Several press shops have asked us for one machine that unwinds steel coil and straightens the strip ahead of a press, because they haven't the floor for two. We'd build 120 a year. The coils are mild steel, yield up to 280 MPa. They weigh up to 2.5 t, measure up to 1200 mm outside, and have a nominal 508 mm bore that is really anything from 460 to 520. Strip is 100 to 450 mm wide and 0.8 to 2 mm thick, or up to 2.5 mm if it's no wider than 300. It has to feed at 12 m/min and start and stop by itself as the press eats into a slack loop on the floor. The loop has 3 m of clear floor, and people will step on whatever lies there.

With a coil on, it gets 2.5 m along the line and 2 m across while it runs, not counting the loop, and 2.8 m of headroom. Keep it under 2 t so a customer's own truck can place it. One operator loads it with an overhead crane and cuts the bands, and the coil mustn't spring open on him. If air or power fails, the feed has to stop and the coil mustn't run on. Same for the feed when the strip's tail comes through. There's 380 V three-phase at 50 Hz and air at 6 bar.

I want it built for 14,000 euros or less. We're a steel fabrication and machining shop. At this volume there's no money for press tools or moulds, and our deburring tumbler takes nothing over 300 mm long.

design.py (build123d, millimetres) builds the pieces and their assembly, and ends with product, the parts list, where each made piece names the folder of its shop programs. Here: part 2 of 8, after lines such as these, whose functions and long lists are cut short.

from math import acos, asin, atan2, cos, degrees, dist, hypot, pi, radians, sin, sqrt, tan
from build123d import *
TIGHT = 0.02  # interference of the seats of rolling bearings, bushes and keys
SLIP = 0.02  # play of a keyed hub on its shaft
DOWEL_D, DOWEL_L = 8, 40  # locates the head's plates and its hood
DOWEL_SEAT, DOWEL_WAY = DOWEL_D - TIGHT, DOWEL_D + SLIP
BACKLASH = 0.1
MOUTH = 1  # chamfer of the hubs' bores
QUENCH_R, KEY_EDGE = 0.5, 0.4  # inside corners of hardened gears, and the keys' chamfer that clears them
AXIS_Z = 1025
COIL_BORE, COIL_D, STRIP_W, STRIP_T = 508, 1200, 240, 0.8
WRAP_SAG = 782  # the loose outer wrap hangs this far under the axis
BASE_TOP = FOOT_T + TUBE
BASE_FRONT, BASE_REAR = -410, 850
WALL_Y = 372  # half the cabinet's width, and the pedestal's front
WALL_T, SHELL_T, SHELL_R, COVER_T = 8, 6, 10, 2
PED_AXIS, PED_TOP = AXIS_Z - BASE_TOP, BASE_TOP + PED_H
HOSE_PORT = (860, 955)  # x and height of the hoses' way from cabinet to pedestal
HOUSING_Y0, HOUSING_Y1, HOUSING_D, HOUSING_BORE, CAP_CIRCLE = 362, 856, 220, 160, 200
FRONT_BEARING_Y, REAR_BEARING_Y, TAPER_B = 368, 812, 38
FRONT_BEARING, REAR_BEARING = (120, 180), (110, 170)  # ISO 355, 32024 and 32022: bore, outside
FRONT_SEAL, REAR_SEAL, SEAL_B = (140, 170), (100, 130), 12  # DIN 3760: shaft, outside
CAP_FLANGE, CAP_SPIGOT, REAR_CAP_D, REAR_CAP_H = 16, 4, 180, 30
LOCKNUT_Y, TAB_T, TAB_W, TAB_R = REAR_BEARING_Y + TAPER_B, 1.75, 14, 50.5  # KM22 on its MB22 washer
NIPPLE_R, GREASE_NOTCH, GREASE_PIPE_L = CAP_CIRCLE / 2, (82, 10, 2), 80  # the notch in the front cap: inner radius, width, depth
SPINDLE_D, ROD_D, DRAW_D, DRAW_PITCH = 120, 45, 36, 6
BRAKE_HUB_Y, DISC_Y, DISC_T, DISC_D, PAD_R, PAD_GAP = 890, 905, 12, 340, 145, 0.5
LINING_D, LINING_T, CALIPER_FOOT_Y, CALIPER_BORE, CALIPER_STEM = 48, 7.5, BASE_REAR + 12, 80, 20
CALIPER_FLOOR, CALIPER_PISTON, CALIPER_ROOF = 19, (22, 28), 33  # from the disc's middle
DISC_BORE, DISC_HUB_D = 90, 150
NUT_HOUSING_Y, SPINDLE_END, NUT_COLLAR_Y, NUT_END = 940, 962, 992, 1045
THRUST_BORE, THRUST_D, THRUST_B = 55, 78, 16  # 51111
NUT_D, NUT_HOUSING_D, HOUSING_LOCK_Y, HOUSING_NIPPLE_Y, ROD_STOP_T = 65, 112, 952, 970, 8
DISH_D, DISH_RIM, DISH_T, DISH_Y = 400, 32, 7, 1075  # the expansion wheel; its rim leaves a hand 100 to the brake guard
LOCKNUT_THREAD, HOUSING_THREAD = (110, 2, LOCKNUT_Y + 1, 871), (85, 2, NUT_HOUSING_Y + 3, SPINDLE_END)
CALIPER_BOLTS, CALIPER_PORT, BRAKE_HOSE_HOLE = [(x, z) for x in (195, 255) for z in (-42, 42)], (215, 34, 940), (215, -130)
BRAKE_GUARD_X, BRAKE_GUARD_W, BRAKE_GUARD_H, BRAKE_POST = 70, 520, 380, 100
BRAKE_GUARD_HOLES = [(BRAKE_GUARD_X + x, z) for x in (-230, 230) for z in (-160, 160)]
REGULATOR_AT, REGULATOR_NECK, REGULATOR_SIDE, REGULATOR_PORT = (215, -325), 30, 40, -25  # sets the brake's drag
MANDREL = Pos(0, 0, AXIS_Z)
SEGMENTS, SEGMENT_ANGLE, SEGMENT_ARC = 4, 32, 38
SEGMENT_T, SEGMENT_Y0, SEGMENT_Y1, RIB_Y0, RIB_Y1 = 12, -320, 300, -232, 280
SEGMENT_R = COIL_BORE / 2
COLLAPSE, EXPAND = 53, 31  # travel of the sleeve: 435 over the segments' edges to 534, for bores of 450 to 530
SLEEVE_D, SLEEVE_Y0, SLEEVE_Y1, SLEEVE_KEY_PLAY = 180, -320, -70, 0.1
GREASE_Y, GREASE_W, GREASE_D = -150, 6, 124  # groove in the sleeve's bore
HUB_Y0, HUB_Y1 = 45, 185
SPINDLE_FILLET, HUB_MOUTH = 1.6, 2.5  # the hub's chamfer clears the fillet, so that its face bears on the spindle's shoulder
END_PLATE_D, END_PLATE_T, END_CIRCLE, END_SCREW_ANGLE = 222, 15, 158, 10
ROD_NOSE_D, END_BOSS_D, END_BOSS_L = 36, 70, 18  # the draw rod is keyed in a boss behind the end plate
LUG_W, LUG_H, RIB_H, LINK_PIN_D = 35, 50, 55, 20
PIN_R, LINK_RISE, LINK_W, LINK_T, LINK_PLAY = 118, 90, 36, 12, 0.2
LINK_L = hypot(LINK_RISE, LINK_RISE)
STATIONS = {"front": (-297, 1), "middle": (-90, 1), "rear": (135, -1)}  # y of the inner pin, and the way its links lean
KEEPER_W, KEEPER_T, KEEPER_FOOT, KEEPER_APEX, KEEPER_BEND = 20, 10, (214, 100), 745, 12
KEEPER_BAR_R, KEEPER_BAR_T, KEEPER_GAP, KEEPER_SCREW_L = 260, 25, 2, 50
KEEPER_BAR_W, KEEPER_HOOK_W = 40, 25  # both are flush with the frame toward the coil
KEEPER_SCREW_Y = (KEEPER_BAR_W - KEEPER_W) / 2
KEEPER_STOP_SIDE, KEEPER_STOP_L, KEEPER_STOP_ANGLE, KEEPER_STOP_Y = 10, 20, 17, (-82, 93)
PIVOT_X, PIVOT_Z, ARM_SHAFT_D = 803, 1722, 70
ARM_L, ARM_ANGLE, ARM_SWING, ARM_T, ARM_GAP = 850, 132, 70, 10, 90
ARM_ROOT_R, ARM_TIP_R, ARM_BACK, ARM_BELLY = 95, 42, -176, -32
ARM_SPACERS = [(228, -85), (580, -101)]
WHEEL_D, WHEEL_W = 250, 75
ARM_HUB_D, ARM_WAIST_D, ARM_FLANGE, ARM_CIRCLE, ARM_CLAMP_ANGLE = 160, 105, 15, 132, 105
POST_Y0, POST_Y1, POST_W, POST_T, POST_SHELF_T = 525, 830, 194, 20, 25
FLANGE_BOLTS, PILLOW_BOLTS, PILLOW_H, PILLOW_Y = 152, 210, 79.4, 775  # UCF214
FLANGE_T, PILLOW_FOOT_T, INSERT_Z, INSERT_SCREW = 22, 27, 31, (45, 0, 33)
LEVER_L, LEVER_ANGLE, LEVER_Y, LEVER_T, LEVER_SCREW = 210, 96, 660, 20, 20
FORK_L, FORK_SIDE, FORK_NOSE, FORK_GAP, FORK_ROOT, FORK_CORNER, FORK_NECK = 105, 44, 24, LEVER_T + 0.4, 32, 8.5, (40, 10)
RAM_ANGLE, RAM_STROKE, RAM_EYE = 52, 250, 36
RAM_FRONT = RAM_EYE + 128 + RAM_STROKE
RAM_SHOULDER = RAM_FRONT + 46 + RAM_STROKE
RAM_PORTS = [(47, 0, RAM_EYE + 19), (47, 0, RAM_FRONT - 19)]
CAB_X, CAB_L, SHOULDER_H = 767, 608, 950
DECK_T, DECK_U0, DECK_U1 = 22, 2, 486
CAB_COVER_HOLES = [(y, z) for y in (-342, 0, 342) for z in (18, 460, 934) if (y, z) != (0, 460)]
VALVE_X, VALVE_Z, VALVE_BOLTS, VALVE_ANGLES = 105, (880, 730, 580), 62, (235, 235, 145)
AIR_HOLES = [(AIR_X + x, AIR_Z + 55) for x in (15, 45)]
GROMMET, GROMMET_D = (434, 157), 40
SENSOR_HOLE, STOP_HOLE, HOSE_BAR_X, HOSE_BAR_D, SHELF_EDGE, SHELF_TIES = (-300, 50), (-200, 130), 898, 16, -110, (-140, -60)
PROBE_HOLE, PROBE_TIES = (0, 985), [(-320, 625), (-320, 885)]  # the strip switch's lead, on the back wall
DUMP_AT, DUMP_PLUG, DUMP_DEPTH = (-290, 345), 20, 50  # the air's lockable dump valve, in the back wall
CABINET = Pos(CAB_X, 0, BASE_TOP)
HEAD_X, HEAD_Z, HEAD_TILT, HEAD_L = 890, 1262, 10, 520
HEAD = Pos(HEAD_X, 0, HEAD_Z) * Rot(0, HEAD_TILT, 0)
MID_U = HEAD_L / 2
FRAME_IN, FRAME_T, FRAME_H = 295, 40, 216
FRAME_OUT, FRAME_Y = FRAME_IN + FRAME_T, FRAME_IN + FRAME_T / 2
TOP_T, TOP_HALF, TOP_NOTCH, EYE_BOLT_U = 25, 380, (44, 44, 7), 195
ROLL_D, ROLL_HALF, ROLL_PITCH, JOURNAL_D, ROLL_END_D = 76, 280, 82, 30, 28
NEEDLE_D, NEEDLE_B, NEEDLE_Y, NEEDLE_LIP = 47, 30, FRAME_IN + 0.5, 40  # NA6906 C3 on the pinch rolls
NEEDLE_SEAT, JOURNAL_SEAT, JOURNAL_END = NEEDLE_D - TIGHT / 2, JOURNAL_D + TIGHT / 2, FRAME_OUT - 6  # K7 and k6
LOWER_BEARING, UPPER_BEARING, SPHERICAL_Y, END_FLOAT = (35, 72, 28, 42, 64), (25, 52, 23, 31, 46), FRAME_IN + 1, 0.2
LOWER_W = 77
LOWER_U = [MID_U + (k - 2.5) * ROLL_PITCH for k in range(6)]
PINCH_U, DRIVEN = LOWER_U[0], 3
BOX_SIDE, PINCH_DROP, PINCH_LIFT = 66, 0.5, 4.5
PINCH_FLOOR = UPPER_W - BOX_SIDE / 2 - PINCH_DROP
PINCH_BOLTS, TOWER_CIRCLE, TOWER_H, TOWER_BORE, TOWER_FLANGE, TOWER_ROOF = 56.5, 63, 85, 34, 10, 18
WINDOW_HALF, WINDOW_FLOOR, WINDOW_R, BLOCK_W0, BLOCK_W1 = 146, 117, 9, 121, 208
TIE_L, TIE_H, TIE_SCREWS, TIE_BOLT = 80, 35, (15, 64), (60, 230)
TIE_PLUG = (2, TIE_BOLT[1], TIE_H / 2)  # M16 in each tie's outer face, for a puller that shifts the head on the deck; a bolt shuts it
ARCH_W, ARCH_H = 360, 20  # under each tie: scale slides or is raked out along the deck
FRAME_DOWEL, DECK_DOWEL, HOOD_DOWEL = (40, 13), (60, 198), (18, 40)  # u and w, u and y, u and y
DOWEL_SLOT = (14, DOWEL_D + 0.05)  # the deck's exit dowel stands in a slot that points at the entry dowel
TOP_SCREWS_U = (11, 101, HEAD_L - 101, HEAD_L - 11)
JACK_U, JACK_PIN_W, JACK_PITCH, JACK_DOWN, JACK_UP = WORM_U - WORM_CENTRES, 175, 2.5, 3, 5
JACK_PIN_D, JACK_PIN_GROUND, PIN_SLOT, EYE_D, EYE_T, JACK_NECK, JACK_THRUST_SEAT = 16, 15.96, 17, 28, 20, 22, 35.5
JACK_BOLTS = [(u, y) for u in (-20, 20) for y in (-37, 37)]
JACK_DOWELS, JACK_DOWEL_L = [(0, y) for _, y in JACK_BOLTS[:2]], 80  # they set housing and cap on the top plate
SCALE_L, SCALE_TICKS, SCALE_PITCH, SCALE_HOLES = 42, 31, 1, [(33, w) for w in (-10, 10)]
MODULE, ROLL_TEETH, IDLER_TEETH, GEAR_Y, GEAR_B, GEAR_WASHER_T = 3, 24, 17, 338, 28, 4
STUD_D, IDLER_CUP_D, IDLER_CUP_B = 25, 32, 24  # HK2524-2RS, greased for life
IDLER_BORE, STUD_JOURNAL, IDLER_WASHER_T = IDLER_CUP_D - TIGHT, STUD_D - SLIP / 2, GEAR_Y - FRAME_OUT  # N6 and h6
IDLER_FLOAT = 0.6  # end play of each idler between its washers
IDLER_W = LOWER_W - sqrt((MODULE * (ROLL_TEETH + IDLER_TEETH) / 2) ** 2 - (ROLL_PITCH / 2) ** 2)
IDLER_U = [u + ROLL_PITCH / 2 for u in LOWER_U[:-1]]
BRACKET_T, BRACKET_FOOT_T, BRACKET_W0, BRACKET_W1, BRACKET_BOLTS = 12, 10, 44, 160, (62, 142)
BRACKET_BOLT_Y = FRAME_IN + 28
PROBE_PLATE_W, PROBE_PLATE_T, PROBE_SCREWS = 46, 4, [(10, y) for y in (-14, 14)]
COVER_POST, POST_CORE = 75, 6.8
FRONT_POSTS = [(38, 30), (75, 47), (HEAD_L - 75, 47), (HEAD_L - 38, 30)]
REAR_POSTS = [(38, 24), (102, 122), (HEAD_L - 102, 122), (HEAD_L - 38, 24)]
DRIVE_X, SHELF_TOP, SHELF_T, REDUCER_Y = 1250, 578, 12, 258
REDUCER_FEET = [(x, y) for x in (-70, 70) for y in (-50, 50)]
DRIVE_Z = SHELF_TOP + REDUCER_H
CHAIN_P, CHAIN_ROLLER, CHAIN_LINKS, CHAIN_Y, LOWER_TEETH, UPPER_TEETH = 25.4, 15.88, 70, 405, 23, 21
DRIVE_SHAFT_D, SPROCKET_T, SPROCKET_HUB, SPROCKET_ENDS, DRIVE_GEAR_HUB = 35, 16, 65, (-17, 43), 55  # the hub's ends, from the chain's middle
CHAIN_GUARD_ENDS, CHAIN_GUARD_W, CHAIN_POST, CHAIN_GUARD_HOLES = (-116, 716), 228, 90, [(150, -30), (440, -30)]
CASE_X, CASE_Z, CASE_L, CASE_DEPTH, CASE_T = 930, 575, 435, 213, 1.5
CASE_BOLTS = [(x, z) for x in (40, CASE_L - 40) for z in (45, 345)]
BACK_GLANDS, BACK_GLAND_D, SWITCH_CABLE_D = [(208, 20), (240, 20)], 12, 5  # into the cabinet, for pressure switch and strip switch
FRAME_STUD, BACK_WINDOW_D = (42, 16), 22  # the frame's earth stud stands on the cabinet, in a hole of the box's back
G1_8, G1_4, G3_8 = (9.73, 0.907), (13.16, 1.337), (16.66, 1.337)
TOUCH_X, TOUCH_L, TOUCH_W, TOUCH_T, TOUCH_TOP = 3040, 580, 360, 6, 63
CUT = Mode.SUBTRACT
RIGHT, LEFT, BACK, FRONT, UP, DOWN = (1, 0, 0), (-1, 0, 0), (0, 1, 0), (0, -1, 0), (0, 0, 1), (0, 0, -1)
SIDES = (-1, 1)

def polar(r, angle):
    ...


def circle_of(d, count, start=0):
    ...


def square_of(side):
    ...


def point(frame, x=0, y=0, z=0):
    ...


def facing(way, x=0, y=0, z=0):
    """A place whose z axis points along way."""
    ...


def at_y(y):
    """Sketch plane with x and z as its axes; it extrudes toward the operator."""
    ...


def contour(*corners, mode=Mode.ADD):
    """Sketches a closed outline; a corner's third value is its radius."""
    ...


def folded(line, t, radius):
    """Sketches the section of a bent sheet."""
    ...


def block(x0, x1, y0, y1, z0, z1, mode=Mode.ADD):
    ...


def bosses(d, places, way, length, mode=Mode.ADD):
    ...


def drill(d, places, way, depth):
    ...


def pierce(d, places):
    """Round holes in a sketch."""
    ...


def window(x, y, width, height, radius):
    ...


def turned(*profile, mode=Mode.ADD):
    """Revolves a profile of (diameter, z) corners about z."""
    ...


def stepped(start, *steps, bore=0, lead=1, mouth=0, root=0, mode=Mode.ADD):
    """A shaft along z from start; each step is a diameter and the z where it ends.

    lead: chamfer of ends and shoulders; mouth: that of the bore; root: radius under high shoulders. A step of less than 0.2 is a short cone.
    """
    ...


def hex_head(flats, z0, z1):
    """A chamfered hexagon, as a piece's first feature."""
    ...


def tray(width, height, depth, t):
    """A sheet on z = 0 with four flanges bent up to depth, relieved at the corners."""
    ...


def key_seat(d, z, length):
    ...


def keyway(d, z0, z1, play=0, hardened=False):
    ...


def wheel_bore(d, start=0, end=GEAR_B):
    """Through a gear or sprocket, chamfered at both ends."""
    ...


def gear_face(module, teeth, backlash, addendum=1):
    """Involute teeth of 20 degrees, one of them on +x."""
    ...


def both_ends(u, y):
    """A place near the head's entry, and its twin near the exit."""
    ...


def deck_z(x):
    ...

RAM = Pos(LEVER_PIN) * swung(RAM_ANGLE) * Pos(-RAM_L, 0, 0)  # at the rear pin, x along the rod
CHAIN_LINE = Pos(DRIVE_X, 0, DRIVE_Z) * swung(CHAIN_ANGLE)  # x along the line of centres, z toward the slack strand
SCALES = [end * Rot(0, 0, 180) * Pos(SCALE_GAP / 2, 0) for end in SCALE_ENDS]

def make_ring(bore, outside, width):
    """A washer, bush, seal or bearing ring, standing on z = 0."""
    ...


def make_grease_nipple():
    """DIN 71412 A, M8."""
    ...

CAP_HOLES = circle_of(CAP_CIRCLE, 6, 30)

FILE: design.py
def make_post_shelf():
    with BuildPart() as plate:
        with BuildSketch():
            RectangleRounded(280, 2 * (POST_Y1 - PILLOW_Y), 6)
            pierce(20, [(s * PILLOW_BOLTS / 2, 0) for s in SIDES])
        extrude(amount=POST_SHELF_T)
    return plate.part


def make_cylinder_lug():
    """ISO eye 80: it goes into the cylinder's rear clevis."""
    foot = PED_TOP - RAM.position.Z
    with BuildPart() as lug:
        with BuildSketch():
            contour((-40, foot), (30, foot), (10, 16, 14), (-12, 16, 14))
            pierce(16, [(0, 0)])
        extrude(amount=24.8, both=True)
    return lug.part


# ==== Cabinet

CAB_IN = WALL_Y - WALL_T
CAB_PEAK = point(CABINET.inverse() * HEAD, -5)[::2]
CAB_BACK_H = deck_z(CAB_X + CAB_L) - BASE_TOP
CAB_OUTLINE = [(0, 0), (CAB_L, 0), (CAB_L, CAB_BACK_H), CAB_PEAK, (0, SHOULDER_H)]


def make_cabinet_operator_side():
    with BuildPart() as wall:
        with BuildSketch():
            contour(*CAB_OUTLINE)
            with Locations(*[(VALVE_X, z) for z in VALVE_Z]):
                pierce(53, [(0, 0)])
                pierce(5.5, square_of(VALVE_BOLTS))
            with Locations((CASE_X - CAB_X, CASE_Z - BASE_TOP)):
                pierce(8, CASE_BOLTS)
                pierce(BACK_WINDOW_D, BACK_GLANDS)
            pierce(5, AIR_HOLES)
            pierce(GROMMET_D, [GROMMET])
        extrude(amount=WALL_T)
    return wall.part


def make_cabinet_drive_side():
    with BuildPart() as wall:
        with BuildSketch():
            contour(*CAB_OUTLINE)
            with Locations((-CAB_X, -BASE_TOP)):
                pierce(SPROCKET_HUB + 10, [(DRIVE_X, DRIVE_Z)])
                pierce(8, [point(CHAIN_LINE, x, 0, z)[::2] for x, z in CHAIN_GUARD_HOLES + SLIDE_HOLES])
            pierce(GROMMET_D, [(HOSE_PORT[0] - CAB_X, HOSE_PORT[1])])
        extrude(amount=WALL_T)
    return wall.part


def make_cabinet_front():
    with BuildPart() as plate:
        with BuildSketch(Plane.XZ):
            folded([CAB_PEAK, (0, SHOULDER_H), (0, 0)], SHELL_T, SHELL_R)
        extrude(amount=CAB_IN, both=True)
        with BuildSketch(Plane.YZ):
            with Locations((0, 475)):
                RectangleRounded(640, 850, 30)
            with Locations(*CAB_COVER_HOLES):
                Circle(3)
        extrude(amount=SHELL_T, mode=CUT)
    return plate.part


def make_cabinet_back():
    with BuildPart() as plate:
        with BuildSketch():
            contour((-CAB_IN, 0), (CAB_IN, 0), (CAB_IN, CAB_BACK_H), (-CAB_IN, CAB_BACK_H))
            with Locations((0, 760)), GridLocations(200, 24, 3, 6):  # the motor's cooling air
                SlotOverall(150, 8, mode=CUT)
            pierce(GROMMET_D, [SENSOR_HOLE, STOP_HOLE, PROBE_HOLE])
            pierce(REGULATOR_NECK + 0.5, [DUMP_AT])
        extrude(amount=SHELL_T)
    return plate.part


def make_cabinet_floor():
    with BuildPart() as plate:
        with BuildSketch():
            Rectangle(CAB_L - 2 * SHELL_T, 2 * CAB_IN)
            with Locations((0, 150)), GridLocations(24, 0, 8, 1):  # air inlet
                SlotOverall(200, 8, rotation=90, mode=CUT)
        extrude(amount=SHELL_T)
    return plate.part


DECK_SLOT = Pos(both_ends(*DECK_DOWEL)[1]) * Rot(0, 0, degrees(atan2(-DECK_DOWEL[1], MID_U - DECK_DOWEL[0])))


def make_cabinet_deck(stock=0):
    """Its top is faced and slotted after welding; with stock."""
    with BuildPart() as deck:
        with BuildSketch(Plane.XY.offset(stock)):
            contour((DECK_U0, -CAB_IN), (DECK_U1, -CAB_IN), (DECK_U1, CAB_IN), (DECK_U0, CAB_IN))
            pierce(18, [(u, s * TIE_BOLT[1]) for u in (TIE_BOLT[0], HEAD_L - TIE_BOLT[0]) for s in SIDES])
            pierce(DOWEL_WAY, [DECK_DOWEL])
            if not stock:
                with Locations(DECK_SLOT):
                    SlotOverall(*DOWEL_SLOT, mode=CUT)
            window(PINCH_U, -CAB_IN, 44, 54, 7)  # pinch hoses
        extrude(amount=-DECK_T - stock)
    return deck.part


def make_drive_shelf():
    with BuildPart() as shelf:
        with BuildSketch():
            back = CAB_X + CAB_L - SHELL_T - DRIVE_X
            contour((SHELF_EDGE, -CAB_IN), (back, -CAB_IN), (back, CAB_IN), (SHELF_EDGE, CAB_IN))
            pierce(12, [(SHELF_EDGE + 18, y) for y in SHELF_TIES])  # for cable ties
            pierce(13.5, [(x, REDUCER_Y + y) for x, y in REDUCER_FEET])
        extrude(amount=-SHELF_T)
    return shelf.part


def make_hose_bar():
    with BuildPart() as bar:
        stepped(-CAB_IN, (HOSE_BAR_D, CAB_IN), lead=0)
    return bar.part


def make_cabinet_cover():
    with BuildPart() as cover:
        with BuildSketch():
            with Locations((0, SHOULDER_H / 2 + 3)):
                RectangleRounded(2 * WALL_Y - 6, SHOULDER_H - 10, 4)
            pierce(7, CAB_COVER_HOLES)
        extrude(amount=COVER_T)
    return cover.part


# ==== Spindle, brake and expansion drive: z of these pieces is the machine's y

SLEEVE_KEY, HUB_KEY, BRAKE_KEY, WHEEL_KEY = (-200, 140), (115, 100), (914, 45), (1025, 36)  # middle, length
SPINDLE_SEATS = (SPINDLE_D - 0.08, SPINDLE_D - 0.01, FRONT_BEARING[0] + TIGHT, REAR_BEARING[0] + TIGHT)  # sleeve, hub and the two cones
TAB_SLOT = (LOCKNUT_Y + 10, 40)  # middle, length


def make_spindle():
    """The nose stops the end plate at full expansion. Threads M110x2 for the KM22 nut and M85x2 for the nut housing, with reliefs."""
    sleeve, hub, front, rear = SPINDLE_SEATS
    lock, tail = ([(d - 3, start), (d, end)] for d, _, start, end in (LOCKNUT_THREAD, HOUSING_THREAD))
    with BuildPart() as spindle:
        stepped(SLEEVE_Y0 + EXPAND, (sleeve, HUB_Y0), (hub, HUB_Y1), (FRONT_SEAL[0], FRONT_BEARING_Y), (front, 410), (115, 790), (rear, LOCKNUT_Y - 3),
                *lock, (REAR_SEAL[0], BRAKE_HUB_Y), (DISC_BORE - 0.01, NUT_HOUSING_Y - 1), *tail, bore=ROD_D + 1, lead=1.2, mouth=1.5, root=SPINDLE_FILLET)
        drill(END_BOSS_D + 2, [(0, 0, SLEEVE_Y0 + EXPAND)], UP, END_BOSS_L + 2)
        key_seat(SPINDLE_D, *SLEEVE_KEY)
        key_seat(SPINDLE_D, *HUB_KEY)
        key_seat(DISC_BORE, *BRAKE_KEY)
        with BuildSketch(Plane.YZ.offset(TAB_R - 0.3)), Locations((0, TAB_SLOT[0])):
            SlotOverall(TAB_SLOT[1], TAB_W, rotation=90)
        extrude(amount=6, mode=CUT)
    return spindle.part


def make_tab_washer():
    """MB22: its inner tab lies in the spindle's slot, and one outer tab is bent into the locknut."""
    root, tabs = 66.6, 17
    with BuildPart() as washer:
        turned((110.2, 0), (133.8, 0), (154, 4.7), (152.5, 6.3), (133, TAB_T), (110.2, TAB_T))
        with BuildSketch():
            Circle(root)
            with PolarLocations(root, tabs - 1, 360 / tabs, 360 - 360 / tabs):
                Rectangle(30, 12)
        extrude(amount=10, mode=Mode.INTERSECT)
        with BuildSketch(Plane.XZ):
            contour((60, 0), (root + TAB_T, 0, TAB_T), (root + TAB_T, 11), (root, 11), (root, TAB_T), (60, TAB_T))
        extrude(amount=6, both=True)
        block(TAB_R, 56, 0.1 - TAB_W / 2, TAB_W / 2 - 0.1, 0, TAB_T)
    return washer.part


def make_spindle_locknut():
    """KM22."""
    with BuildPart() as nut:
        turned((110, 0), (133, 0), (145, 4), (145, 19), (110, 19))
        with PolarLocations(72.5, 4):
            Box(12, 14, 40, mode=CUT)
    return nut.part


def make_front_cap():
    """Grease runs from the nipple in its face through a notch to the rollers' large ends."""
    inner, width, depth = GREASE_NOTCH
    spigot, seal, floor = FRONT_BEARING[1] - 0.1, FRONT_SEAL[1], CAP_FLANGE - SEAL_B
    with BuildPart() as cap:
        turned((144, 0), (170, 0), (170, -CAP_SPIGOT), (spigot - 1, -CAP_SPIGOT), (spigot, 0.5 - CAP_SPIGOT), (spigot, 0), (HOUSING_D, 0),
               (HOUSING_D, CAP_FLANGE - 1), (HOUSING_D - 2, CAP_FLANGE), (seal + 1, CAP_FLANGE), (seal, CAP_FLANGE - 1.5), (seal, floor), (144, floor))
        drill(9, [(x, y, 0) for x, y in CAP_HOLES], UP, CAP_FLANGE)
        drill(8, [(-NIPPLE_R, 0, 0)], UP, CAP_FLANGE)
        with BuildSketch(Plane.XY.offset(depth)), Locations((-(inner + NIPPLE_R) / 2, 0)):
            SlotCenterToCenter(NIPPLE_R - inner, width)
        extrude(amount=-depth - CAP_SPIGOT, mode=CUT)
    return cap.part


def make_rear_cap():
    """Grease enters through its rim, beside the rollers."""
    spigot, seal, floor = REAR_BEARING[1] - 0.1, REAR_SEAL[1], REAR_CAP_H - SEAL_B
    with BuildPart() as cap:
        turned((158, -CAP_SPIGOT), (spigot - 1, -CAP_SPIGOT), (spigot, 0.5 - CAP_SPIGOT), (spigot, 0), (HOUSING_D, 0), (HOUSING_D, CAP_FLANGE - 1),
               (HOUSING_D - 2, CAP_FLANGE), (REAR_CAP_D, CAP_FLANGE), (REAR_CAP_D, REAR_CAP_H - 1), (REAR_CAP_D - 2, REAR_CAP_H),
               (seal + 1, REAR_CAP_H), (seal, REAR_CAP_H - 1.5), (seal, floor), (116, floor), (116, 15.5), (158, 15.5))
        drill(9, [(x, y, 0) for x, y in CAP_HOLES], UP, CAP_FLANGE)
        for d, depth in ((8, 12), (5, 36)):
            drill(d, [(-HOUSING_D / 2, 0, CAP_FLANGE / 2)], RIGHT, depth)
    return cap.part


def make_brake_disc():
    with BuildPart() as disc:
        stepped(BRAKE_HUB_Y, (DISC_HUB_D, DISC_Y), (DISC_D, DISC_Y + DISC_T), (DISC_HUB_D, NUT_HOUSING_Y), bore=DISC_BORE, mouth=MOUTH)
        keyway(DISC_BORE, BRAKE_HUB_Y, NUT_HOUSING_Y)
    return disc.part


def make_brake_caliper():
    """Fixed, with a piston on each side of the disc. Springs behind the pistons put it on, and air under them eases it; a bore through its bridge joins the two."""
    middle, jaw = DISC_Y + DISC_T / 2, DISC_T / 2 + PAD_GAP + LINING_T
    (x, y, z), half = CALIPER_PORT, 37
    with BuildPart() as caliper:
        block(180, 270, -50, 50, BASE_REAR, CALIPER_FOOT_Y)
        block(118, 240, -34, 34, CALIPER_FOOT_Y, middle + half)
        block(118, DISC_D / 2 + 6, -34, 34, middle - jaw, middle + jaw, CUT)
        for s in SIDES:
            bosses(CALIPER_BORE + 12, [(PAD_R, 0, middle + s * jaw)], (0, 0, s), half - jaw)
            drill(CALIPER_STEM + 0.1, [(PAD_R, 0, middle)], (0, 0, s), CALIPER_FLOOR)
            drill(CALIPER_BORE, [(PAD_R, 0, middle + s * CALIPER_FLOOR)], (0, 0, s), CALIPER_ROOF - CALIPER_FLOOR)  # without its disc springs
            drill(3, [(x + 3, 0, middle + s * (CALIPER_FLOOR + 1))], LEFT, x - PAD_R - CALIPER_STEM)
        drill(9, [(*spot, BASE_REAR) for spot in CALIPER_BOLTS], UP, 12)
        drill(G1_8[0], [CALIPER_PORT], FRONT, 8.5)
        drill(4, [CALIPER_PORT], FRONT, y + 3)
        drill(4, [(x - 15, 0, z)], DOWN, 2 * (z - middle))
    return caliper.part


def make_brake_pad():
    """Lining, stem and piston."""
    under, over = (z - DISC_T / 2 - PAD_GAP for z in CALIPER_PISTON)
    with BuildPart() as pad:
        stepped(0, (LINING_D, LINING_T), (CALIPER_STEM, under), (CALIPER_BORE - 0.1, over), lead=0)
    return pad.part


def make_brake_guard():
    with BuildPart() as guard:
        tray(BRAKE_GUARD_W, BRAKE_GUARD_H, BRAKE_POST + 1, COVER_T)
        drill(118, [(-BRAKE_GUARD_X, 0, 0)], UP, COVER_T)
        drill(9, [(x - BRAKE_GUARD_X, z, 0) for x, z in BRAKE_GUARD_HOLES], UP, COVER_T)
        block(-BRAKE_GUARD_W, 0, -9, 9, BRAKE_POST - 21, BRAKE_POST + 1, CUT)  # round the grease pipe
    return guard.part


ROD_NOSE_THREAD, DRAW_THREAD = (ROD_NOSE_D, 4, SLEEVE_Y0 - END_PLATE_T - 33, SLEEVE_Y0 - 16), (DRAW_D, DRAW_PITCH, 938, NUT_END + COLLAPSE)
ROD_KEY = (SLEEVE_Y0 + 4.5, 22)


def make_draw_rod():
    """Keyed in the end plate, so that it can't turn. M36 for its nut, ISO 2904 Tr36x6 in the expansion nut; each ends in a relief."""
    nose_d, _, tip, nose_end = ROD_NOSE_THREAD
    _, _, start, end = DRAW_THREAD
    with BuildPart() as rod:
        stepped(tip, (nose_d, nose_end), (30, nose_end + 7), (nose_d - 0.1, SLEEVE_Y0 + END_BOSS_L),
                (ROD_D, start - 12), (29, start), (DRAW_D, end), lead=1.5, root=1.5)
        key_seat(nose_d, *ROD_KEY)
        drill(12, [(0, 0, end)], DOWN, 28)
    return rod.part


def make_expansion_nut():
    """Its spigot carries the thrust bearing's shaft ring."""
    with BuildPart() as nut:
        stepped(SPINDLE_END + THRUST_B / 2 + 1, (THRUST_BORE + TIGHT, SPINDLE_END + THRUST_B), (THRUST_D, NUT_COLLAR_Y), (NUT_D - SLIP, NUT_END), bore=DRAW_D, lead=0.5)
        key_seat(NUT_D, *WHEEL_KEY)
    return nut.part


HOUSING_RELIEF = (HOUSING_THREAD[0] + 0.5, SPINDLE_END, SPINDLE_END + 4)  # diameter, from, to


def make_nut_housing():
    """Screws onto the spindle, clamps the brake disc and shuts in the expansion nut. Grease passes the thrust bearing to the draw thread."""
    rim, (relief, start, end) = NUT_HOUSING_D / 2, HOUSING_RELIEF
    with BuildPart() as housing:
        stepped(NUT_HOUSING_Y, (NUT_HOUSING_D, NUT_COLLAR_Y + 12), bore=NUT_D + 0.2, mouth=0.5)
        drill(HOUSING_THREAD[0], [(0, 0, NUT_HOUSING_Y)], UP, start - NUT_HOUSING_Y)
        drill(relief, [(0, 0, start)], UP, end - start)
        drill(THRUST_D + 0.3, [(0, 0, end)], UP, NUT_COLLAR_Y + 0.2 - end)
        for s, way in zip(SIDES, (RIGHT, LEFT)):
            drill(10, [(s * rim, 0, NUT_COLLAR_Y)], way, 8)  # for a hook spanner
        drill(8, [(0, rim, HOUSING_LOCK_Y)], FRONT, 20)
        drill(6, [(0, -rim, HOUSING_NIPPLE_Y)], BACK, 8)
        drill(4, [(0, -rim, HOUSING_NIPPLE_Y)], BACK, 20)
    return housing.part


def make_expansion_wheel():
    """It turns with the coil, so it is a smooth dish, without spokes or handle."""
    rim = DISH_D - DISH_RIM
    with BuildPart() as wheel:
        stepped(NUT_END - 40, (100, NUT_END))
        web = [(90, NUT_END - 2), (120, NUT_END - 2), (rim, DISH_Y + DISH_T / 2)]
        turned(*web, *[(d, z - DISH_T) for d, z in web[::-1]])
        with Locations((0, 0, DISH_Y)):
            Torus(rim / 2, DISH_RIM / 2)
        drill(NUT_D, [(0, 0, NUT_END)], DOWN, 40)
        keyway(NUT_D, NUT_END - 40, NUT_END)
        drill(8, [(50, 0, WHEEL_KEY[0])], LEFT, 20)
    return wheel.part


def make_rod_stop():
    return make_ring(13, 55, ROD_STOP_T)


# ==== Mandrel. Lugs, ribs, segments and keepers: x is radial, y the machine's y

LUG_SEAT, BETWEEN_LUGS = 88, Rot(0, 0, 180 / SEGMENTS)  # flats on sleeve and hub


def lug_flats(z0, z1):
    with Locations((0, 0, (z0 + z1) / 2)), PolarLocations(LUG_SEAT + 5, SEGMENTS):
        Box(10, 60, z1 - z0, mode=CUT)


def make_sleeve():
    with BuildPart() as sleeve:
        stepped(SLEEVE_Y0, (SLEEVE_D, SLEEVE_Y1), bore=SPINDLE_D, mouth=MOUTH)
        drill(GREASE_D, [(0, 0, GREASE_Y - GREASE_W / 2)], UP, GREASE_W)
        with Locations(BETWEEN_LUGS):
            drill(8, [(SLEEVE_D / 2, 0, GREASE_Y)], LEFT, 10)
            drill(5, [(SLEEVE_D / 2, 0, GREASE_Y)], LEFT, 30)
        lug_flats(SLEEVE_Y0, SLEEVE_Y1)
        keyway(SPINDLE_D, SLEEVE_Y0, SLEEVE_Y1, SLEEVE_KEY_PLAY)
        drill(10, [(x, y, SLEEVE_Y0) for x, y in circle_of(END_CIRCLE, 6, -END_SCREW_ANGLE)], UP, 24)
    return sleeve.part


def make_mandrel_hub():
    with BuildPart() as hub:
        stepped(HUB_Y0, (SLEEVE_D, HUB_Y1), bore=SPINDLE_D, mouth=HUB_MOUTH)
        lug_flats(HUB_Y0, HUB_Y1)
        keyway(SPINDLE_D, HUB_Y0, HUB_Y1)
        with Locations(BETWEEN_LUGS):
            drill(12, [(SLEEVE_D / 2, 0, HUB_KEY[0])], LEFT, 35)
    return hub.part


def make_end_plate():
    with BuildPart() as plate:
        stepped(-END_BOSS_L, (END_BOSS_D, 0), (END_PLATE_D, END_PLATE_T), bore=ROD_NOSE_D, lead=1.5, mouth=0.5)
        keyway(ROD_NOSE_D, -END_BOSS_L, END_PLATE_T)
        drill(11, [(x, y, 0) for x, y in circle_of(END_CIRCLE, 6, END_SCREW_ANGLE)], UP, END_PLATE_T)
    return plate.part


def lug(r, height, y0, y1, pins):
    """Bright flat bar, reamed for the link pins."""
    with BuildPart() as bar:
        with BuildSketch():
            with Locations((r, y0)):
                Rectangle(height, y1 - y0, align=Align.MIN)
            pierce(LINK_PIN_D, pins)
        extrude(amount=LUG_W / 2, both=True)
    return bar.part


def make_sleeve_lug():
    return lug(LUG_SEAT, LUG_H, SLEEVE_Y0 + 1, SLEEVE_Y1, [(PIN_R, STATIONS[s][0]) for s in ("front", "middle")])


def make_hub_lug():
    return lug(LUG_SEAT, LUG_H, HUB_Y0 + 5, HUB_Y1 - 15, [(PIN_R, STATIONS["rear"][0])])


def make_segment_rib():
    seat = sqrt((SEGMENT_R - SEGMENT_T) ** 2 - (LUG_W / 2) ** 2)
    return lug(seat - RIB_H, RIB_H, RIB_Y0, RIB_Y1, [(PIN_R + LINK_RISE, y + lean * LINK_RISE) for y, lean in STATIONS.values()])


def make_segment():
    with BuildPart() as segment:
        with BuildSketch(at_y(SEGMENT_Y1)):
            Circle(SEGMENT_R)
            Circle(SEGMENT_R - SEGMENT_T, mode=CUT)
            contour((0, 0), polar(COIL_BORE, -SEGMENT_ARC / 2), polar(COIL_BORE, SEGMENT_ARC / 2), mode=Mode.INTERSECT)
        extrude(amount=SEGMENT_Y1 - SEGMENT_Y0)
    return segment.part


def make_link():
    with BuildPart() as link:
        with BuildSketch():
            with Locations((LINK_L / 2, 0)):
                SlotCenterToCenter(LINK_L, LINK_W)
            pierce(LINK_PIN_D, [(0, 0), (LINK_L, 0)])
        extrude(amount=LINK_T / 2, both=True)
    return link.part


PIN_GRIP, PIN_FLATS, PIN_RELIEF = LUG_W / 2 + LINK_PLAY + LINK_T, 30, 13
PIN_SHOULDER = -PIN_GRIP - 0.1
LINK_PIN_THREAD = (16, 2, PIN_SHOULDER - 17, PIN_SHOULDER - 3)


def make_link_pin():
    """A fitted bolt, tight in the link under its head. Its full shank carries lug and second link; the nut seats on the shoulder beyond."""
    with BuildPart() as pin:
        hex_head(PIN_FLATS, PIN_GRIP, PIN_GRIP + 10)
        free, tight, cheek = LINK_PIN_D - 0.05, LINK_PIN_D + 0.03, PIN_GRIP - LINK_T
        d, _, tip, neck = LINK_PIN_THREAD
        turned((0, tip), (PIN_RELIEF, tip), (d, tip + 1.5), (d, neck), (PIN_RELIEF, neck), (PIN_RELIEF, PIN_SHOULDER), (free - 0.4, PIN_SHOULDER),
               (free, PIN_SHOULDER + 0.6), (free, cheek), (tight, cheek + 1), (tight, PIN_GRIP), (0, PIN_GRIP))
    return pin.part


KEEPER_LINE = [(KEEPER_FOOT[0], -KEEPER_FOOT[1]), (KEEPER_APEX, 0), KEEPER_FOOT]


def keeper_inside(r):
    """Half the width between a keeper's legs at radius r."""
    slope = KEEPER_FOOT[1] / (KEEPER_APEX - KEEPER_FOOT[0])
    return (KEEPER_APEX - r) * slope - KEEPER_T * hypot(1, slope)


def make_keeper_frame():
    with BuildPart() as frame:
        with BuildSketch(Plane.XZ):
            folded(KEEPER_LINE, KEEPER_T, KEEPER_BEND)
        extrude(amount=KEEPER_W / 2, both=True)
    return frame.part


def make_keeper_bar():
    low, high = KEEPER_BAR_R, KEEPER_BAR_R + KEEPER_BAR_T
    with BuildPart() as bar:
        with BuildSketch(at_y(KEEPER_SCREW_Y)):
            contour((low, -keeper_inside(low)), (high, -keeper_inside(high)), (high, keeper_inside(high)), (low, keeper_inside(low)))
        extrude(amount=KEEPER_BAR_W / 2, both=True)
        drill(10, [(low, KEEPER_SCREW_Y, 0)], RIGHT, KEEPER_BAR_T)
    return bar.part


def make_keeper_hook():
    """Reaches under the segment's edge; the clamp screw draws it tight."""
    tip, edge = (polar(SEGMENT_R - SEGMENT_T, SEGMENT_ARC / 2 - a) for a in (3, 0))
    with BuildPart() as hook:
        with BuildSketch(Plane.XZ):
            foot = KEEPER_FOOT[0]
            contour((foot, tip[1]), tip, edge, (edge[0], keeper_inside(edge[0])), (foot, keeper_inside(foot)))
        extrude(amount=KEEPER_HOOK_W / 2, both=True)
    return hook.part


def make_keeper_stop():
    """Welded under a segment's edge, in the way of a keeper's hook"""
    half = KEEPER_STOP_SIDE / 2
    seat = sqrt((SEGMENT_R - SEGMENT_T) ** 2 - half ** 2)
    with BuildPart() as bar:
        block(seat - KEEPER_STOP_SIDE, seat, -KEEPER_STOP_L / 2, KEEPER_STOP_L / 2, -half, half)
    return bar.part


def make_coil():
    return make_ring(COIL_BORE, COIL_D, STRIP_W)


def make_strip():
    """The loose outer wrap, the run through the head and the loop; it lies flat between the rolls."""
    r = COIL_D / 2
    entry, leaving = (point(MANDREL.inverse() * HEAD, u, 0, LOWER_W + ROLL_D / 2)[::2] for u in (-30, 810))
    fall = asin(r / hypot(*entry)) - atan2(entry[1], entry[0])
    low = TOUCH_TOP - AXIS_Z
    with BuildPart() as strip:
        with BuildSketch(Plane.XZ):
            with BuildLine():
                for grow in (0, STRIP_T):
                    CenterArc((0, 0), r + grow, 90, 90)
                    add(Edge.make_ellipse(r + grow, WRAP_SAG + grow, start_angle=180, end_angle=360))
                Line((0, r), (0, r + STRIP_T))
                Line((r, 0), (r + STRIP_T, 0))
            make_face()
            folded([(0, r), (r * tan(fall / 2), r, r), (*entry, 300), (*leaving, 450), (2330, low, 800), (3110, low, 1800), (3400, low + 90)], STRIP_T, 0)
        extrude(amount=STRIP_W / 2, both=True)
    return strip.part


# ==== Hold-down arm

ARM_KEY, LEVER_KEY = (0, 80), (LEVER_Y, 56)
ARM_HUB_HOLES, ARM_CLAMP = circle_of(ARM_CIRCLE, 6), Rot(0, 0, ARM_CLAMP_ANGLE)


def make_arm_plate():
    with BuildPart() as plate:
        with BuildSketch():
            with BuildLine():
                back_root, belly_root = polar(ARM_ROOT_R, -114), polar(ARM_ROOT_R, 62)
                back_tip, belly_tip = (Vector(ARM_L, 0) + polar(ARM_TIP_R, a) for a in (-58, 112))
                ThreePointArc(back_root, (400, ARM_BACK), back_tip)
                ThreePointArc(back_tip, (ARM_L + ARM_TIP_R, 0), belly_tip)
                ThreePointArc(belly_tip, (470, ARM_BELLY), belly_root)
                ThreePointArc(belly_root, (-ARM_ROOT_R, 0), back_root)
            make_face()
            pierce(ARM_SHAFT_D + 1, [(0, 0)])
            pierce(11, ARM_HUB_HOLES)
            pierce(13, [*ARM_SPACERS, (ARM_L, 0)])
        extrude(amount=ARM_T / 2, both=True)
        keyway(ARM_SHAFT_D, -ARM_T, ARM_T, play=1)  # lets the key pass
    return plate.part


def make_arm_hub():
    half = ARM_GAP / 2
    with BuildPart() as hub:
        stepped(-half, (ARM_HUB_D, ARM_FLANGE - half), (ARM_WAIST_D, half - ARM_FLANGE), (ARM_HUB_D, half), bore=ARM_SHAFT_D, mouth=MOUTH)
        keyway(ARM_SHAFT_D, -half, half)
        drill(10, [(x, y, -half) for x, y in ARM_HUB_HOLES], UP, ARM_GAP)
        with Locations(Pos(0, 0), ARM_CLAMP):
            drill(10, [(ARM_WAIST_D / 2, 0, 0)], LEFT, 20)
    return hub.part


def make_arm_shaft():
    with BuildPart() as shaft:
        stepped(-70, (ARM_SHAFT_D - SLIP, POST_Y1), lead=2)
        key_seat(ARM_SHAFT_D, *ARM_KEY)
        key_seat(ARM_SHAFT_D, *LEVER_KEY)
    return shaft.part


def tie_bar(length, thread, *steps, lead=0.5):
    """A round bar about z = 0, tapped at both ends."""
    with BuildPart() as bar:
        stepped(-length / 2, *steps, lead=lead)
        for s, way in zip(SIDES, (UP, DOWN)):
            drill(thread, [(0, 0, s * length / 2)], way, 26)
    return bar.part


def make_arm_spacer():
    return tie_bar(ARM_GAP, 12, (25, ARM_GAP / 2))


def make_wheel_axle():
    """Seats k6 for two 6205."""
    return tie_bar(ARM_GAP, 12, (25.01, -25), (31, 25), (25.01, ARM_GAP / 2))


def make_wheel_centre():
    half, rim = WHEEL_W / 2, WHEEL_D - 24
    with BuildPart() as wheel:
        side = [(46, 25), (52 - TIGHT, 25), (52 - TIGHT, 40), (72, 40), (78, 6, 4), (rim - 18, 6, 4), (rim - 12, half), (rim, half)]
        turned(*side, *[(c[0], -c[1], *c[2:]) for c in side[::-1]])
        with PolarLocations(72, 6, 30):
            Cylinder(23, 14, mode=CUT)
        with PolarLocations(71, 6):
            Box(72, 9, 52)
    return wheel.part

def make_wheel_tread():
    with BuildPart() as tread:
        turned((WHEEL_D - 24, -WHEEL_W / 2), (WHEEL_D, -WHEEL_W / 2, 6), (WHEEL_D, WHEEL_W / 2, 6), (WHEEL_D - 24, WHEEL_W / 2))
    return tread.part


def make_flange_bearing():
    """UCF214 housing."""
    with BuildPart() as housing:
        with BuildSketch():
            RectangleRounded(193, 193, 20)
            pierce(19, square_of(FLANGE_BOLTS))
        extrude(amount=FLANGE_T)
        turned((0, FLANGE_T), (154, FLANGE_T), (146, 54, 5), (0, 54))
        add(facing(BACK, 0, 75, INSERT_Z) * make_grease_nipple())
        drill(2, [(0, 80, INSERT_Z)], FRONT, 30)
        stepped(0, (90, INSERT_Z - 14.1), (112, INSERT_Z + 14.1), (106, INSERT_Z + 17), (122, 54), lead=0, mode=CUT)
    return housing.part


def make_pillow_bearing():
    """UCP214 housing, about its axis."""
    with BuildPart() as housing:
        block(-133, 133, -PILLOW_H, PILLOW_FOOT_T - PILLOW_H, -36, 36)
        with BuildSketch():
            Circle(78)
            contour((-84, PILLOW_FOOT_T - PILLOW_H), (84, PILLOW_FOOT_T - PILLOW_H), (76, 0), (-76, 0))
        extrude(amount=23, both=True)
        add(facing(BACK, 0, 77.5) * make_grease_nipple())
        drill(2, [(0, 80, 0)], FRONT, 30)
        drill(90, [(0, 0, -36)], UP, 72)
        drill(112, [(0, 0, -14.1)], UP, 28.2)
        drill(25, [(s * PILLOW_BOLTS / 2, -PILLOW_H, 0) for s in SIDES], BACK, PILLOW_FOOT_T)
    return housing.part


def make_bearing_insert():
    """Inner ring and balls of a UC214."""
    with BuildPart() as insert:
        stepped(-30, (89.8, -14), (111.9, 14), (89.8, 44.5), bore=ARM_SHAFT_D, lead=0)
        drill(10, [INSERT_SCREW], LEFT, 12)
    return insert.part


def make_arm_lever():
    with BuildPart() as lever:
        with BuildSketch():
            Circle(62)
            contour((0, -42), (LEVER_L, -21), (LEVER_L, 21), (0, 42))
            with Locations((LEVER_L, 0)):
                Circle(21)
            pierce(20, [(LEVER_L, 0)])
            pierce(95, [(0, 0)])
        extrude(amount=LEVER_T / 2, both=True)
    return lever.part


def make_lever_hub():
    with BuildPart() as hub:
        stepped(-30, (94.6, LEVER_T / 2), (110, 34), bore=ARM_SHAFT_D, mouth=MOUTH)
        keyway(ARM_SHAFT_D, -30, 34)
        drill(10, [(55, 0, LEVER_SCREW)], LEFT, 20)
    return hub.part


def make_rod_fork():
    """M20x1.5 on the piston rod; the pin is at the origin and the rod comes from -z."""
    half, (neck_d, neck) = FORK_SIDE / 2, FORK_NECK
    with BuildPart() as fork:
        with BuildSketch(Plane.YZ):
            contour((-half, neck - FORK_L), (half, neck - FORK_L), (half, FORK_NOSE, 12), (-half, FORK_NOSE, 12))
            pierce(20, [(0, 0)])
        extrude(amount=half, both=True)
        bosses(neck_d, [(0, 0, -FORK_L)], UP, neck)
        with BuildSketch(Plane.XZ):
            RectangleRounded(FORK_GAP, 2 * (FORK_L - FORK_ROOT), FORK_CORNER)
        extrude(amount=half, both=True, mode=CUT)
        drill(20, [(0, 0, -FORK_L)], UP, FORK_ROOT + 10)
    return fork.part


FORK_PIN, CYLINDER_PIN = (20, FORK_SIDE, 30), (16, 70, 22)  # diameter, grip, head across flats
CLEVIS_RELIEF = 9.4


def clevis_thread(grip):
    return 12, 1.75, -grip / 2 - 18, -grip / 2 - 3


def clevis_pin(d, grip, flats):
    """A shoulder bolt as long as its clevis is wide: the nut nips the cheeks, and the shoulder keeps them from closing."""
    (screw, _, tip, neck), end = clevis_thread(grip), -grip / 2
    with BuildPart() as pin:
        hex_head(flats, -end, 9 - end)
        turned((0, tip), (screw - 2.4, tip), (screw, tip + 1.2), (screw, neck), (CLEVIS_RELIEF, neck), (CLEVIS_RELIEF, end),
               (d - 0.8, end), (d - 0.05, end + 0.8), (d - 0.05, -end), (0, -end))
    return pin.part


def make_fork_pin():
    return clevis_pin(*FORK_PIN)


def make_cylinder_pin():
    return clevis_pin(*CYLINDER_PIN)


def make_arm_cylinder():
    """ISO 15552, 80 bore, with its rear clevis; the pin lies along x at the origin."""
    with BuildPart() as barrel:
        for z in (RAM_EYE, RAM_FRONT - 38):
            with BuildSketch(Plane.XY.offset(z)):
                RectangleRounded(94, 94, 10)
            extrude(amount=38)
        bosses(86, [(0, 0, RAM_EYE)], UP, RAM_FRONT - RAM_EYE)
        bosses(10, [(x, y, RAM_EYE) for x, y in square_of(72)], UP, RAM_FRONT - RAM_EYE)
        bosses(45, [(0, 0, RAM_FRONT)], UP, 32)
        block(-46, 46, -46, 46, RAM_EYE - 12, RAM_EYE)
        with BuildSketch(Plane.YZ.offset(25), Plane.YZ.offset(-35)):
            contour((-16, -16, 15), (16, -16, 15), (22, RAM_EYE - 12), (-22, RAM_EYE - 12))
            pierce(16, [(0, 0)])
        extrude(amount=10)
        drill(80, [(0, 0, RAM_EYE + 44)], UP, RAM_STROKE + 40)
        drill(25.1, [(0, 0, RAM_FRONT - 44)], UP, 76)
        drill(G3_8[0], RAM_PORTS, LEFT, 12.5)
        drill(10, RAM_PORTS, LEFT, 27)
        for (_, _, z), way in zip(RAM_PORTS, (UP, DOWN)):
            drill(8, [(26, 0, z)], way, 26)
    return barrel.part


def make_arm_piston():
    with BuildPart() as piston:
        stepped(RAM_FRONT - 84, (79.9, RAM_FRONT - 44), (25, RAM_SHOULDER), (20, RAM_SHOULDER + 40), lead=0)
    return piston.part


# ==== Levelling head: frame

TOWER_HOLES = circle_of(TOWER_CIRCLE, 4, 45)


def spherical_seat(bearing):
    """H7: the outer ring slips in."""
    _, outside, width, _, lip = bearing
    return outside + SLIP / 2, SPHERICAL_Y + width + END_FLOAT - FRAME_IN, lip


# Bore, depth, lip
PINCH_SEAT, LOWER_SEAT, UPPER_SEAT = (NEEDLE_SEAT, NEEDLE_Y + NEEDLE_B - FRAME_IN, NEEDLE_LIP), spherical_seat(LOWER_BEARING), spherical_seat(UPPER_BEARING)


def bearing_seats(seat, places, side):
    """Bores from the inner face of a wall about y = 0. A lip at the outer face and the roll's shoulder shut each bearing in."""
    (bore, depth, lip), mouths, way = seat, [(u, -side * FRAME_T / 2, w) for u, w in places], (0, side, 0)
    drill(bore, mouths, way, depth)
    drill(lip, mouths, way, FRAME_T)


def counterbores(d, places, way, depth):
    """Through holes that sink the heads of cap screws."""
    clear, head = {10: (11, 17), 12: (13.5, 20)}[d]
    drill(clear, places, way, depth)
    drill(head, places, way, d + 1)


def side_frame(side, posts, idlers=()):
    outer, inward = side * FRAME_T / 2, (0, -side, 0)
    with BuildPart() as frame:
        with BuildSketch(Plane.XZ):
            Rectangle(HEAD_L, FRAME_H, align=Align.MIN)
            window(MID_U, FRAME_H, 2 * WINDOW_HALF, 2 * (FRAME_H - WINDOW_FLOOR), WINDOW_R)
            for u in (PINCH_U, HEAD_L - PINCH_U):
                window(u, FRAME_H, BOX_SIDE, 2 * (FRAME_H - PINCH_FLOOR), WINDOW_R)
        extrude(amount=FRAME_T / 2, both=True)
        bearing_seats(PINCH_SEAT, [(u, LOWER_W) for u in LOWER_U[::5]], side)
        bearing_seats(LOWER_SEAT, [(u, LOWER_W) for u in LOWER_U[1:5]], side)
        counterbores(12, [(u, outer, TIE_H / 2) for t in TIE_SCREWS for u in (t, HEAD_L - t)], inward, FRAME_T)
        drill(DOWEL_WAY, [(u, outer, FRAME_DOWEL[1]) for u in (FRAME_DOWEL[0], HEAD_L - FRAME_DOWEL[0])], inward, FRAME_T)
        drill(10, [(u, 0, FRAME_H) for u in TOP_SCREWS_U], DOWN, 26)
        drill(8, [(u, outer, w) for u, w in posts], inward, 16)
        drill(POST_CORE, [(u, outer, w) for u, w in posts], inward, FRAME_T)
        for u, way in ((0, RIGHT), (HEAD_L, LEFT)):
            drill(8, [(u, side * (BRACKET_BOLT_Y - FRAME_Y), w) for w in BRACKET_BOLTS], way, 15)
        if idlers:
            drill(16, [(u, outer, IDLER_W) for u in idlers], inward, FRAME_T)
    return frame.part


def make_front_frame():
    with BuildPart() as frame:
        add(side_frame(-1, FRONT_POSTS))
        drill(4, [point(Pos(0, FRAME_Y) * plate, *hole) for plate in SCALES for hole in SCALE_HOLES], BACK, 7)
    return frame.part


def make_rear_frame():
    return side_frame(1, REAR_POSTS, IDLER_U)


def make_head_tie():
    with BuildPart() as tie:
        block(2, 2 + TIE_L, -FRAME_IN, FRAME_IN, 0, TIE_H)
        block(2, 2 + TIE_L, -ARCH_W / 2, ARCH_W / 2, 0, ARCH_H, CUT)
        for s in SIDES:
            drill(12, [(u, s * FRAME_IN, TIE_H / 2) for u in TIE_SCREWS], (0, -s, 0), 28)
            drill(16, [(TIE_BOLT[0], s * TIE_BOLT[1], 0)], UP, TIE_H)
            drill(DOWEL_SEAT, [(FRAME_DOWEL[0], s * FRAME_IN, FRAME_DOWEL[1])], (0, -s, 0), DOWEL_L / 2 + 2)
        drill(DOWEL_SEAT, [(*DECK_DOWEL, 0)], UP, TIE_H)
        drill(16, [TIE_PLUG], RIGHT, 34)
        drill(6, [(u, y, TIE_H) for u, y in PROBE_SCREWS], DOWN, TIE_H)
    return tie.part


def make_top_plate():
    with BuildPart() as plate:
        with BuildSketch():
            Rectangle(HEAD_L, 2 * TOP_HALF)
            for end, side in square_of(2):
                with Locations((end * (MID_U - JACK_U), side * FRAME_Y)):
                    pierce(JACK_NECK, [(0, 0)])
                    pierce(8, JACK_BOLTS)
                    pierce(DOWEL_SEAT, JACK_DOWELS)
                with Locations((end * (MID_U - PINCH_U), side * FRAME_Y)):
                    pierce(20 if end < 0 else TOWER_BORE, [(0, 0)])
                    pierce(6, square_of(PINCH_BOLTS) if end < 0 else TOWER_HOLES)
            pierce(DOWEL_SEAT, [(u - MID_U, y) for u, y in both_ends(*HOOD_DOWEL)])
            pierce(16, [(s * EYE_BOLT_U, 0) for s in SIDES])  # M16 for eye bolts
            window(PINCH_U - MID_U, -TOP_HALF, *TOP_NOTCH)  # pinch hoses
        extrude(amount=TOP_T)
        counterbores(10, [(u - MID_U, s * FRAME_Y, TOP_T) for u in TOP_SCREWS_U for s in SIDES], DOWN, TOP_T)
    return plate.part


# ==== Levelling head: rolls and gears. z of the turned pieces is the machine's y

SHORT_END, LONG_END = GEAR_Y + GEAR_B, GEAR_Y + 2 * GEAR_B
DRIVE_GEAR_L, DRIVE_END, DRIVE_ROLL_KEY = CHAIN_Y + SPROCKET_ENDS[0] - GEAR_Y, CHAIN_Y + SPROCKET_ENDS[1], 100
THRUST_Y, THRUST_T, JOURNAL_ROOT = FRAME_IN - 2.2, 2, 0.6
INNER_RING_Y = THRUST_Y + THRUST_T


def keyed_end(d, end, key):
    key_seat(d, (GEAR_Y + end) / 2, key)
    drill(10, [(0, 0, end)], DOWN, 26)


def work_roll(bearing, journal_end, *tail):
    """Its journals are k6."""
    bore, _, _, shoulder, _ = bearing
    seat, neck = bore + TIGHT / 2, SPHERICAL_Y - 6
    stepped(-JOURNAL_END, (seat, -SPHERICAL_Y), (shoulder, -neck), (55, -ROLL_HALF), (ROLL_D, ROLL_HALF), (55, neck), (shoulder, SPHERICAL_Y),
            (seat, journal_end), *tail, root=JOURNAL_ROOT)


def make_upper_work_roll():
    with BuildPart() as roll:
        work_roll(UPPER_BEARING, JOURNAL_END)
    return roll.part


def make_lower_work_roll():
    with BuildPart() as roll:
        work_roll(LOWER_BEARING, GEAR_Y - 0.5, (ROLL_END_D - SLIP, SHORT_END - 0.5))
        keyed_end(ROLL_END_D, SHORT_END, GEAR_B - 6)
    return roll.part


def make_drive_roll():
    """The whole feed torque enters here, so its end keeps the journal's size."""
    with BuildPart() as roll:
        work_roll(LOWER_BEARING, JOURNAL_END, (DRIVE_SHAFT_D - SLIP, DRIVE_END - 0.5))
        keyed_end(DRIVE_SHAFT_D, DRIVE_END, DRIVE_ROLL_KEY)
    return roll.part


def make_pinch_roll():
    with BuildPart() as roll:
        stepped(-JOURNAL_END, (JOURNAL_SEAT, -THRUST_Y), (55, -ROLL_HALF), (ROLL_D, ROLL_HALF), (55, THRUST_Y), (JOURNAL_SEAT, GEAR_Y),
                (ROLL_END_D - SLIP, LONG_END - 0.5), root=JOURNAL_ROOT)
        keyed_end(ROLL_END_D, LONG_END, 2 * GEAR_B - 6)
    return roll.part


def make_thrust_washer():
    return make_ring(JOURNAL_D + 2 * JOURNAL_ROOT, 58, THRUST_T)


def make_gear_collar():
    """The roll's end screw clamps gears, collar, inner ring and thrust washer against its shoulder."""
    with BuildPart() as collar:
        stepped(INNER_RING_Y + NEEDLE_B, (34.6, GEAR_Y), bore=JOURNAL_D + 0.1, lead=0)
    return collar.part


def make_work_roll_collar():
    bore, _, width, shoulder, _ = LOWER_BEARING
    with BuildPart() as collar:
        stepped(SPHERICAL_Y + width, (shoulder, GEAR_Y), bore=bore + 0.1, lead=0)
    return collar.part


def make_drive_gear():
    """Its hub reaches to the sprocket."""
    with BuildPart() as gear:
        extrude(gear_face(MODULE, ROLL_TEETH, BACKLASH), GEAR_B, dir=UP)
        stepped(0, (MODULE * (ROLL_TEETH - 3), GEAR_B), (DRIVE_GEAR_HUB, DRIVE_GEAR_L), lead=0, root=1.6 * QUENCH_R)
        wheel_bore(DRIVE_SHAFT_D, end=DRIVE_GEAR_L)
        keyway(DRIVE_SHAFT_D, 0, DRIVE_GEAR_L, hardened=True)
    return gear.part


def make_roll_gear():
    with BuildPart() as gear:
        extrude(gear_face(MODULE, ROLL_TEETH, BACKLASH), GEAR_B, dir=UP)
        wheel_bore(ROLL_END_D)
        keyway(ROLL_END_D, 0, GEAR_B, hardened=True)
    return gear.part


def make_idler_gear():
    with BuildPart() as gear:
        extrude(gear_face(MODULE, IDLER_TEETH, BACKLASH), GEAR_B, dir=UP)
        wheel_bore(IDLER_BORE)
    return gear.part


def make_idler_washer():
    return make_ring(STUD_D + 0.2, 40, IDLER_WASHER_T)


STUD_GRIP, STUD_FLATS, STUD_THREAD, STUD_RELIEF = GEAR_B + 2 * IDLER_WASHER_T + IDLER_FLOAT, 30, (16, 2, -26, -4), 13
STUD_NECK = (STUD_D - 0.6, STUD_GRIP - 2, STUD_GRIP)  # run-out for the grinding wheel: diameter, from, to
